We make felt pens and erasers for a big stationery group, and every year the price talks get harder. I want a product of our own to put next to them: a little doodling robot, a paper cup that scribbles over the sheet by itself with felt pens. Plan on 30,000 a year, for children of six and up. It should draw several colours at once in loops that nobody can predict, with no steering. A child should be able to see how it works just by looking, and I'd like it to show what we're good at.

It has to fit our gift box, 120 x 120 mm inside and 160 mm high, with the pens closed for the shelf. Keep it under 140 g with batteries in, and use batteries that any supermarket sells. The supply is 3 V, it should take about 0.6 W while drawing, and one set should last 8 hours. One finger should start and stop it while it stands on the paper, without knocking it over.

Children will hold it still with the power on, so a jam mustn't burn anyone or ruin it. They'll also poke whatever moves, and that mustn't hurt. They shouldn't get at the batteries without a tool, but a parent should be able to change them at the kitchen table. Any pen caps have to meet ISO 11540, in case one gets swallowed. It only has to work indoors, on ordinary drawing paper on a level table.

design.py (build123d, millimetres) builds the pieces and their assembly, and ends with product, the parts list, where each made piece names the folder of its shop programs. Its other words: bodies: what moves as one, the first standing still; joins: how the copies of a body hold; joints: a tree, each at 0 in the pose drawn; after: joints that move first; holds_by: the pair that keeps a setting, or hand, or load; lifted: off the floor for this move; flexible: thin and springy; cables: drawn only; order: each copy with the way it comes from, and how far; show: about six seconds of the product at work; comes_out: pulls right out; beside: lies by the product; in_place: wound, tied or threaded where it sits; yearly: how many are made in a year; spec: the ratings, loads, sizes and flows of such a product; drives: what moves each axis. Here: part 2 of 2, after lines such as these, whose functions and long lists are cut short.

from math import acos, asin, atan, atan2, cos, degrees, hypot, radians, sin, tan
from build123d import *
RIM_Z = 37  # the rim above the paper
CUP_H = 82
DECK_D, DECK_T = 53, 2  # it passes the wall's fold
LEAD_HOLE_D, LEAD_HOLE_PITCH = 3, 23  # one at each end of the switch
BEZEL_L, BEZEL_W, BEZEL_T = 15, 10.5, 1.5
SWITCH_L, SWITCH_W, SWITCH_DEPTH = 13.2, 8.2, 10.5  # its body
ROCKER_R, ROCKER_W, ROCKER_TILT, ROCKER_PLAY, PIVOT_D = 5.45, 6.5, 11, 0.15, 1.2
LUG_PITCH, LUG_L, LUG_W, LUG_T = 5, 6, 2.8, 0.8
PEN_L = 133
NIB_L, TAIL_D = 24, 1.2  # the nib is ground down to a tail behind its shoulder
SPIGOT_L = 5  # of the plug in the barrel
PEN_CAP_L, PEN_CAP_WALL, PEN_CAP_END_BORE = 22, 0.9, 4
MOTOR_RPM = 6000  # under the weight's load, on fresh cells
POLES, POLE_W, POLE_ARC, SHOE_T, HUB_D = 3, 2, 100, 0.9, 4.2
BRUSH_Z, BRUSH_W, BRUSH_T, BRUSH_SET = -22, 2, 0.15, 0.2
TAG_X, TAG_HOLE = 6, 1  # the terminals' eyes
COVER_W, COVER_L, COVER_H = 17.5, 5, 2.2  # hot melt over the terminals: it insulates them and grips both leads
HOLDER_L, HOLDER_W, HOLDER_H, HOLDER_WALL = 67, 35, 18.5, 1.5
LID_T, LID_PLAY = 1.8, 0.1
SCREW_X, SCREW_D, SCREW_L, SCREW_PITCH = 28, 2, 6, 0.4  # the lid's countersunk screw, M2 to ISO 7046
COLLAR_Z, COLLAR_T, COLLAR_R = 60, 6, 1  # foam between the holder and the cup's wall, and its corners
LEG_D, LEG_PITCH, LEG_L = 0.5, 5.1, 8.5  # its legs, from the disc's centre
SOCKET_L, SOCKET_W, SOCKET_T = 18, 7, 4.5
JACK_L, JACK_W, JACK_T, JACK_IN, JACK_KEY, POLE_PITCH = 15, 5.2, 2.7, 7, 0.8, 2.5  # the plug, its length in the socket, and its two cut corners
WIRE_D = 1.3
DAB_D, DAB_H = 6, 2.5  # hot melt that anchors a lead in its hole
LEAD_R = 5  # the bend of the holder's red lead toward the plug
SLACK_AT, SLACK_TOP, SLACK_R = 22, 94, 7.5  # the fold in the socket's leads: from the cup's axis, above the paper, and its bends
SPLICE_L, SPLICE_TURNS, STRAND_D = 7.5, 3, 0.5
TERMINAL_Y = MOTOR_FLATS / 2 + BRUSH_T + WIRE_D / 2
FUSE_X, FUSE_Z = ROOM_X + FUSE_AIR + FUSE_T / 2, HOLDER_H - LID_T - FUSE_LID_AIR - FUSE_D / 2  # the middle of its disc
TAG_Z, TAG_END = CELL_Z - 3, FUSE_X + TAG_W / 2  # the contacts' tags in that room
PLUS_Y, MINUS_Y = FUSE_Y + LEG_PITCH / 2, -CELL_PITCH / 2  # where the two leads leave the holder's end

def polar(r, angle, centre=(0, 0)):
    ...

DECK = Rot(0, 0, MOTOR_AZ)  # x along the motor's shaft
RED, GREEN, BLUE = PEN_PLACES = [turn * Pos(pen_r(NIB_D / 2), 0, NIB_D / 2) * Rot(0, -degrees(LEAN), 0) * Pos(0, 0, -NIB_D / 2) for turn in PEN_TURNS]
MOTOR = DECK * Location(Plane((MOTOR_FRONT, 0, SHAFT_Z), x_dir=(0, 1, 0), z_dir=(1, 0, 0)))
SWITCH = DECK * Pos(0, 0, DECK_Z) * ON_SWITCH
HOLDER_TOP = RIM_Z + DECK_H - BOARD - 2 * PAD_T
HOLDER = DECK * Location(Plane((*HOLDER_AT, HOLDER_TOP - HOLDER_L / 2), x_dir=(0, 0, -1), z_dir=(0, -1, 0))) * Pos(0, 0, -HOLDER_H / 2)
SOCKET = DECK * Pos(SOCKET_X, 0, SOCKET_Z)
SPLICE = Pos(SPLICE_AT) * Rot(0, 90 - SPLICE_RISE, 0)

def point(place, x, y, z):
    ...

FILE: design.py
def way(place, x, y, z):
    return list(((place * Pos(x, y, z)).position - place.position).normalized())


def lead(finish, body, *stations):
    """A wire through stations (place, point, direction)."""
    return {"d": WIRE_D, "finish": finish, "through": [[body, point(place, *at), way(place, *heading)] for place, at, heading in stations]}


def into_plug(side):
    """A lead's stations under the holder, and up into one pole of the plug."""
    pole = side * POLE_PITCH / 2
    return [(SOCKET, (-6, pole, JACK_IN - JACK_L - 8.5), (1, 0, 0)), (SOCKET, (0, pole, JACK_IN - JACK_L), (0, 0, 1))]


def out_of_socket(side):
    """A lead's stations from one pole of the socket, through a slack fold that lies on the collar beside the holder.
    With that slack the socket reaches out of the cup's mouth, where it is glued in the collar."""
    pole, step, low = side * POLE_PITCH / 2, degrees(SLACK_R / SLACK_AT), COLLAR_Z + COLLAR_T + WIRE_D / 2
    up, across, down = (0, 0, 1), (0, 1, 0), (0, 0, -1)
    fold = [(0, SLACK_TOP - SLACK_R, up), (1, SLACK_TOP, across), (2, SLACK_TOP - SLACK_R, down), (2, low + SLACK_R, down), (3, low, across), (4, low + SLACK_R, up)]
    return [(SOCKET, (0, pole, SOCKET_L), up), *[(DECK * Rot(0, 0, k * step), (SLACK_AT + pole, 0, z), heading) for k, z, heading in fold]]


def through_deck(end):
    """A lead's stations up through a hole in the deck and its dab of glue."""
    return [(SWITCH, (end * LEAD_HOLE_PITCH / 2, 0, z), (0, 0, 1)) for z in (-2 * DECK_T, DAB_H)]


COLOURS = {"Red": "#a8141a", "Green": "#12862e", "Blue": "#1f2fa0"}
INKS = {"Red": "#4a0c12", "Green": "#0e3a1a", "Blue": "#10164a"}
MOTOR_UNIT = "small brushed DC motor 130, 3 V, 8100 rpm, long knurled shaft"
HOLDER_UNIT = "battery box 2 x AA, 3 V, 1 A, sliding lid with a screw, two leads"
SWITCH_UNIT = "snap-in mini rocker switch KCD11, on-off, 3 A, solder lugs"
CONNECTOR_UNIT = "keyed wire-to-wire connector, 2 poles, 2.5 mm pitch, 3 A"
PAD_UNIT = "self-adhesive hook-and-loop pad 25 x 16"
CUP_UNIT = "paper cup 210 ml (7 oz), PE-coated board, 75 x 55 x 82"
HOT_MELT = "hot-melt glue, EVA resin, from a 7 mm stick"
ARMATURE = ["Motor shaft-1", "Motor rotor core-1", "Motor insulator-1", "Motor insulator-2", "Motor commutator hub-1", "Motor thrust washer-1", "Motor thrust washer-2",
            *[f"Motor {part}-{k + 1}" for part in ("coil", "commutator segment") for k in range(POLES)]]
STATOR = ["Motor can-1", "Motor end cap-1", "Motor magnet spring-1", *[f"Motor {part}-{k}" for part in ("bush", "magnet", "brush") for k in (1, 2)]]
HOLDER_PARTS = ["Battery holder case-1", "Bridge contact-1", "Plus contact-1", "Minus contact-1", "Contact spring-1", "Contact spring-2"]
CELLS = ["AA cell-1", "AA cell-2"]
CAPS = [f"{c} cap-1" for c in COLOURS]
STRIPS = {"Red": ["Long lower tape-1", "Long upper tape-1"], "Green": ["Short lower tape-1", "Short upper tape-1"], "Blue": ["Short lower tape-2", "Short upper tape-2"]}
WORLD = Location()
LUG_Z = -SWITCH_DEPTH - 0.6 * LUG_L  # where the leads are soldered to the switch
DAB_ARC = degrees(asin(DAB_H / LEAD_R))  # how far the holder's red lead turns within its dab
UNSCREWED = 360 * (SCREW_L + 1) / SCREW_PITCH
PULLED_OUT = HOLDER_TOP - RIM_Z + 5

product = {
    "name": "Doodling robot, paper cup on three felt pens",
    "yearly": 30000,
    "pieces": {
        "Cup wall": {"bought": CUP_UNIT, "material": "card", "finish": "white paint", "grams": 4.3},
        "Cup bottom": {"bought": CUP_UNIT, "material": "card", "finish": "white paint", "grams": 0.7},
        **{f"{c} barrel": {"folder": "barrel", "material": "PP", "finish": f"{shade} plastic"} for c, shade in COLOURS.items()},
        **{f"{c} cap": {"folder": "cap", "material": "PP", "finish": f"{shade} plastic"} for c, shade in COLOURS.items()},
        **{f"{c} nib": {"bought": "polyester fibre nib 2 x 24, bullet point, shouldered tail", "material": "felt", "finish": f"{ink} felt", "grams": 0.1} for c, ink in INKS.items()},
        **{f"{c} ink core": {"bought": f"fibre ink reservoir 4 x 115, {c.lower()} water-based ink", "material": "felt", "finish": f"{ink} felt", "grams": 1.3} for c, ink in INKS.items()},
        "End plug": {"folder": "plug", "material": "PP", "finish": "#cfe36a plastic"},
        **{f"{name} tape": {"bought": "self-adhesive PVC insulating tape 18 x 0.15, dark blue, cut from the roll", "material": "PVC", "finish": "#141c4e plastic", "flexible": True}
           for name in ("Long upper", "Long lower", "Short upper", "Short lower")},
        "Eccentric weight": {"folder": "weight", "material": "rubber", "finish": "#e4e2dc plastic"},
        "Motor deck": {"folder": "deck", "material": "card", "finish": "#b9b4a8 card"},
        "Holder collar": {"folder": "holder_collar", "material": "foam", "finish": "white foam"},
        "End guard": {"folder": "guard", "material": "ABS", "finish": "black plastic"},
        "Hook pad": {"bought": PAD_UNIT, "material": "nylon", "finish": "white fabric", "grams": 0.2},
        "Loop pad": {"bought": PAD_UNIT, "material": "nylon", "finish": "white fabric", "grams": 0.2},
        "Motor bead": {"bought": HOT_MELT, "material": "EVA", "finish": "#e9e6da plastic", "grams": 0.25},
        "Terminal bead": {"bought": HOT_MELT, "material": "EVA", "finish": "clear", "grams": 0.15},
        "Lead dab": {"bought": HOT_MELT, "material": "EVA", "finish": "#e9e6da plastic", "grams": 0.05},
        "Holder dab": {"bought": HOT_MELT, "material": "EVA", "finish": "#e9e6da plastic", "grams": 0.05},
        "Motor can": {"bought": MOTOR_UNIT, "material": "steel", "finish": "zinc steel", "grams": 5.2},
        "Motor end cap": {"bought": MOTOR_UNIT, "material": "nylon", "finish": "#efe6b8 plastic", "grams": 0.9},
        "Motor bush": {"bought": MOTOR_UNIT, "material": "sintered bronze", "finish": "bronze", "grams": 0.2},
        "Motor magnet": {"bought": MOTOR_UNIT, "material": "ferrite", "finish": "dark grey paint", "grams": 2.1},
        "Motor magnet spring": {"bought": MOTOR_UNIT, "material": "spring steel", "finish": "steel", "grams": 0.1},
        "Motor brush": {"bought": MOTOR_UNIT, "material": "phosphor bronze", "finish": "copper", "grams": 0.04, "flexible": True},
        "Motor shaft": {"bought": MOTOR_UNIT, "material": "steel", "finish": "steel", "grams": 0.9},
        "Motor rotor core": {"bought": MOTOR_UNIT, "material": "electrical steel", "finish": "steel", "grams": 3.3},
        "Motor insulator": {"bought": MOTOR_UNIT, "material": "nylon", "finish": "white plastic", "grams": 0.04},
        "Motor coil": {"bought": MOTOR_UNIT, "material": "copper", "finish": "copper", "grams": 0.55},
        "Motor commutator hub": {"bought": MOTOR_UNIT, "material": "nylon", "finish": "white plastic", "grams": 0.08},
        "Motor commutator segment": {"bought": MOTOR_UNIT, "material": "copper", "finish": "copper", "grams": 0.06},
        "Motor thrust washer": {"bought": MOTOR_UNIT, "material": "nylon", "finish": "white plastic", "grams": 0.01},
        "Battery holder case": {"bought": HOLDER_UNIT, "material": "ABS", "finish": "black plastic", "grams": 14,
                                "threads": [{"male": False, "d": SCREW_D, "pitch": SCREW_PITCH, "from": [SCREW_X, 0, HOLDER_H - LID_T], "to": [SCREW_X, 0, HOLDER_H - SCREW_L - 1]}]},
        "Battery holder lid": {"bought": HOLDER_UNIT, "material": "ABS", "finish": "black plastic", "grams": 4},
        "Bridge contact": {"bought": HOLDER_UNIT, "material": "steel", "finish": "nickel", "grams": 0.5},
        "Plus contact": {"bought": HOLDER_UNIT, "material": "steel", "finish": "nickel", "grams": 0.2},
        "Minus contact": {"bought": HOLDER_UNIT, "material": "steel", "finish": "nickel", "grams": 0.2},
        "Contact spring": {"bought": HOLDER_UNIT, "material": "spring steel", "finish": "nickel", "grams": 0.15, "flexible": True},
        "Lid screw": {"bought": "countersunk cross-recess screw M2 x 6, supplied in the lid", "material": "steel", "finish": "blackened steel", "grams": 0.15,
                      "threads": [{"male": True, "d": SCREW_D, "pitch": SCREW_PITCH, "from": [0, 0, -LID_T / 2], "to": [0, 0, -SCREW_L]}]},
        "Rocker switch housing": {"bought": SWITCH_UNIT, "material": "pa66", "finish": "black plastic", "grams": 1.4},
        "Switch rocker": {"bought": SWITCH_UNIT, "material": "pa66", "finish": "black plastic", "grams": 0.5},
        "Battery socket": {"bought": CONNECTOR_UNIT, "material": "nylon", "finish": "red plastic", "grams": 0.5},
        "Battery plug": {"bought": CONNECTOR_UNIT, "material": "nylon", "finish": "red plastic", "grams": 0.3},
        "AA cell": {"bought": "CELL AA alkaline LR6, 1.5 V, 2.5 Ah", "finish": "nickel", "grams": 23},
        "Resettable fuse": {"bought": "PTC resettable fuse, radial, 0.25 A hold, 0.5 A trip, 1.6 ohm", "finish": "#d9a521 plastic", "grams": 0.3},
        "Twisted splice": {"bought": "hook-up wire 24 AWG, two bared ends, twisted and soldered", "material": "copper", "finish": "tin", "grams": 0.03},
    },
    "bodies": {"frame": ["Cup wall-1"], "rotor": [*ARMATURE, "Eccentric weight-1"], "rocker": ["Switch rocker-1"],
               "holder": [*HOLDER_PARTS, *CELLS, "Resettable fuse-1", "Holder dab-1", "Loop pad-1", "Battery plug-1"], "lid": ["Battery holder lid-1", "End guard-1"], "screw": ["Lid screw-1"]},
    "beside": CAPS,
    "joins": [
        ["Cup bottom-1", "Cup wall-1", "glue"],  # heat-sealed by the cup's maker
        *[[f"{c} nib-1", f"{c} barrel-1", "press"] for c in COLOURS],
        *[[f"End plug-{k + 1}", f"{c} barrel-1", "press"] for k, c in enumerate(COLOURS)],
        # Tape and pads hold by their own pressure-sensitive adhesive
        *[[strip, on, "glue"] for c, strips in STRIPS.items() for strip in strips for on in ("Cup wall-1", f"{c} barrel-1")],
        ["Hook pad-1", "Cup bottom-1", "glue"],
        ["Loop pad-1", "Battery holder case-1", "glue"],
        ["Eccentric weight-1", "Motor shaft-1", "press"],
        ["Eccentric weight-1", "Motor shaft-1", "glue"],  # a drop of cyanoacrylate in the hole, which rises in the knurl's grooves
        ["End guard-1", "Battery holder lid-1", "glue"],  # cyanoacrylate, since hot melt would soften here
        ["Rocker switch housing-1", "Motor deck-1", "snap"],
        ["Resettable fuse-1", "Plus contact-1", "solder"],
        # The rest is hot melt
        ["Motor deck-1", "Cup bottom-1", "glue"],
        ["Motor can-1", "Motor deck-1", "glue"],
        *[[f"Motor bead-{k}", on, "glue"] for k in (1, 2) for on in ("Motor can-1", "Motor deck-1")],
        ["Terminal bead-1", "Motor end cap-1", "glue"],
        *[[f"Lead dab-{k}", "Motor deck-1", "glue"] for k in (1, 2)],
        ["Holder collar-1", "Cup wall-1", "glue"],
        ["Battery socket-1", "Holder collar-1", "glue"],
        ["Holder dab-1", "Battery holder case-1", "glue"],
    ],
    "joints": [
        {"name": "motor", "type": "hinge", "on": "frame", "moves": "rotor", "at": point(MOTOR, 0, 0, 0), "axis": way(MOTOR, 0, 0, -1)},
        {"name": "switch", "type": "hinge", "on": "frame", "moves": "rocker", "at": point(SWITCH, 0, 0, BEZEL_T / 2), "axis": way(SWITCH, 0, 1, 0),
         "range": [0, 2 * ROCKER_TILT], "holds_by": ["Switch rocker-1", "Rocker switch housing-1"]},
        # The plug is drawn first, and then goes with the holder
        {"name": "battery holder", "type": "slide", "on": "frame", "moves": "holder", "at": point(HOLDER, 0, 0, HOLDER_H / 2), "axis": [0, 0, -1],
         "range": [0, PULLED_OUT], "comes_out": True, "lifted": True, "holds_by": ["Battery holder case-1", "Holder collar-1"]},  # the foam's grip carries the weight at rest; the pads hold against the shaking
        {"name": "lid screw", "type": "screw", "on": "holder", "moves": "screw", "at": point(HOLDER, SCREW_X, 0, HOLDER_H), "axis": way(HOLDER, 0, 0, 1), "pitch": SCREW_PITCH,
         "range": [0, UNSCREWED], "comes_out": True, "lifted": True, "after": {"battery holder": PULLED_OUT}},
        {"name": "battery lid", "type": "slide", "on": "holder", "moves": "lid", "at": point(HOLDER, 0, 0, HOLDER_H), "axis": way(HOLDER, 1, 0, 0),
         "range": [0, HOLDER_L], "comes_out": True, "lifted": True, "holds_by": ["Battery holder lid-1", "Lid screw-1"],
         "after": {"battery holder": PULLED_OUT, "lid screw": UNSCREWED}},
    ],
    # Direct drive, clockwise as seen from the weight. The weight asks 0.3 mN m; rated is what the fuse lets through for good, peak the stall on fresh cells.
    "drives": [{"joint": "motor", "by": ["Motor can-1", "Motor shaft-1"], "rated": 0.00043, "peak": 0.0015, "speed": MOTOR_RPM * 360 / 60}],
    # One rail: 3 V from two AA cells in series, in 24 AWG leads, through 4.8 ohm in all (motor 2.9, fuse 1.6, cells and leads 0.3); 0.2 A running.
    # A stall on fresh cells draws 0.63 A and trips the fuse. On any cells, less than 0.5 A and 0.8 W can stay in the motor, which warms it by about 30 K.
    # Plus contact, fuse, red lead, plug and socket, switch, red lead, near brush, armature, far brush, orange lead, splice, black lead, socket and plug, minus contact.
    # The switch on the deck cuts the drive. There is no driver, brake, encoder or sensor.
    "cables": [
        lead("#b5281c plastic", "holder", *[(HOLDER, (x, PLUS_Y, TAG_Z), (1, 0, 0)) for x in (FUSE_X + LEG_D / 2, HOLDER_L / 2)],
             (HOLDER, (*polar(LEAD_R, DAB_ARC - 90, (HOLDER_L / 2, PLUS_Y + LEAD_R)), TAG_Z), (*polar(1, DAB_ARC), 0)), *into_plug(-1)),
        lead("black plastic", "holder", *[(HOLDER, (x, MINUS_Y, TAG_Z), (1, 0, 0)) for x in (TAG_END, HOLDER_L / 2)],
             (HOLDER, (HOLDER_L / 2 + 5, MINUS_Y + 5, TAG_Z - WIRE_D), (0, 1, -0.1)), *into_plug(1)),
        lead("#b5281c plastic", "frame", *out_of_socket(-1), (SWITCH, (LUG_PITCH + LUG_T / 2, 0, LUG_Z), (-0.3, 0, 1))),
        lead("#b5281c plastic", "frame",
             (SWITCH, (-LUG_T / 2, 0, LUG_Z), (-1, 0, 0)), *through_deck(-1),
             (WORLD, (-9.5, 14, 122.3), (-0.2, -1, 0)), (WORLD, (-11, 2, 116.5), (0, -1, -0.1)), (WORLD, (-9.5, -9, 116), (0.4, -1, 0)),
             (WORLD, (-4.6, -17.2, 123), (0.1, -0.1, 1)),
             (WORLD, (-7, -14.5, 131.8), (-2.4, 2.4, 2.6)), (WORLD, (-14, -9.5, 134.6), (-1, 0.55, 0)), (WORLD, (-21.5, -6.8, 132.2), (-3, 0.4, -2.4)),
             (WORLD, (-28.5, -6.5, 121.5), (-1, 0, -1.7)), (WORLD, (-36, -6.5, 107.5), (-1, 0, -1.6)), (WORLD, (-39, -12, 102.6), (0, -1, 0)),
             (WORLD, (-35, -17.5, 106.5), (1, 0, 1.1)), (WORLD, (-27.3, -14.5, 117), (1, 0.5, 1.2)), (WORLD, (-16.5, -6.5, 126.3), (1, 0.6, 0.6)),
             *[(MOTOR, (-TAG_X, TERMINAL_Y, z), (0, 0, 1)) for z in (BRUSH_Z - COVER_L / 2, BRUSH_Z)]),
        lead("#c8481f plastic", "frame",
             *[(MOTOR, (TAG_X, TERMINAL_Y, z), (0, 0, -1)) for z in (BRUSH_Z, BRUSH_Z - COVER_L / 2)],
             (WORLD, (-4, 7, 130.3), (-1, 0, -0.2)), (WORLD, (-16, 7, 126), (-1, 0, -0.4)), (WORLD, (-28, 8, 120.3), (-1, 0, -0.9)),
             (WORLD, (-37, 8, 107.5), (-1, 0, -1.3)), (WORLD, (-40, 2.5, 103.3), (0, -1, 0)), (WORLD, (-36.5, -3, 107.5), (1, 0, 1.4)),
             (WORLD, (-28.5, -2.5, 120), (1, 0.1, 0.9)), (WORLD, (-17, -1.5, 127.6), (1, 0, 0.6)), (WORLD, (-7, -5, 133), (1, -0.3, 0.4)),
             (SPLICE, (-STRAND_D / 2, 0, 1), (0, 0.1, 1))),
        lead("black plastic", "frame",
             *out_of_socket(1), *through_deck(1),
             (WORLD, (13.5, 11, 127.5), (-0.3, -0.8, 1)), (WORLD, (4, 5.5, 133.3), (-1, -0.1, 0.1)), (WORLD, (-2, 0.2, 133.8), (0, -1, 0)),
             (SPLICE, (STRAND_D / 2, 0, 1), (0, -0.1, 1))),
    ],
    "order": [
        {"put": ["Cup wall-1", "Cup bottom-1"]},
        # The deck is wired and tried on the bench; its socket then drops through the cup's window with the switch
        {"group": "deck", "steps": [
            {"put": ["Motor deck-1"]},
            {"put": ["Rocker switch housing-1", "Switch rocker-1"], "from": [0, 0, 1], "travel": 25},
            {"put": STATOR + ARMATURE, "from": [0, 0, 1], "travel": 25},
            {"put": ["Twisted splice-1"], "in_place": "tied"},  # twisted, and soldered with the other lead ends
            {"put": ["Motor bead-1", "Motor bead-2", "Terminal bead-1", "Lead dab-1", "Lead dab-2"], "in_place": "poured"},  # laid with a glue gun
            {"put": ["Eccentric weight-1"], "from": way(MOTOR, 0, 0, 1), "travel": 15}]},
        {"put": ["@deck"], "from": [0, 0, 1], "travel": 30},
        {"group": "holder", "steps": [
            {"put": HOLDER_PARTS},
            {"put": ["Resettable fuse-1"], "from": way(HOLDER, 0, 0, 1), "travel": HOLDER_H},
            {"put": ["Holder dab-1"], "in_place": "poured"},  # laid with a glue gun
            {"put": CELLS, "from": way(HOLDER, 0, 0, 1), "travel": HOLDER_H},
            {"put": ["Battery holder lid-1"], "from": way(HOLDER, 1, 0, 0), "travel": HOLDER_L},
            {"put": ["End guard-1"], "from": way(HOLDER, 1, 0, 0), "travel": HOLDER_L},  # the glue is run in between its ribs afterwards
            {"put": ["Lid screw-1"], "from": way(HOLDER, 0, 0, 1), "travel": 2 * SCREW_L},
            {"put": ["Loop pad-1", "Hook pad-1"], "from": [0, 0, 1], "travel": 10}]},
        {"group": "collar", "steps": [
            {"put": ["Holder collar-1"]},
            {"put": ["Battery socket-1"], "from": [0, 0, 1], "travel": SOCKET_L}]},
        {"put": ["@collar"], "from": [0, 0, -1], "travel": CUP_H / 2},
        {"put": ["@holder"], "from": [0, 0, -1], "travel": PULLED_OUT},
        {"put": ["Battery plug-1"], "from": [0, 0, -1], "travel": 2 * JACK_L},
        *[step for k, (c, pen) in enumerate(zip(COLOURS, PEN_PLACES)) for step in (
            {"group": f"{c} pen", "steps": [
                {"put": [f"{c} barrel-1"]},
                {"put": [f"{c} ink core-1"], "from": way(pen, 0, 0, 1), "travel": PEN_L},
                {"put": [f"End plug-{k + 1}"], "from": way(pen, 0, 0, 1), "travel": 2 * SPIGOT_L},
                {"put": [f"{c} nib-1"], "from": way(pen, 0, 0, -1), "travel": NIB_L}]},
            {"put": [f"@{c} pen"], "from": way(pen, 1, 0, 0), "travel": 20},
            {"put": STRIPS[c], "from": way(pen, 1, 0, 0), "travel": 40})],
        {"put": CAPS, "from": [0, 0, 1], "travel": PEN_CAP_L},
    ],
    "show": [
        {"move": {"switch": 2 * ROCKER_TILT}, "seconds": 0.5},
        {"move": {"motor": 720}, "seconds": 1},
        {"move": {"motor": 5760}, "seconds": 4.5, "steady": True},
    ],
    "spec": {"grams": 120, "size": [None, None, 140], "volts": 3, "watts": 0.6, "run_hours": 8},
}
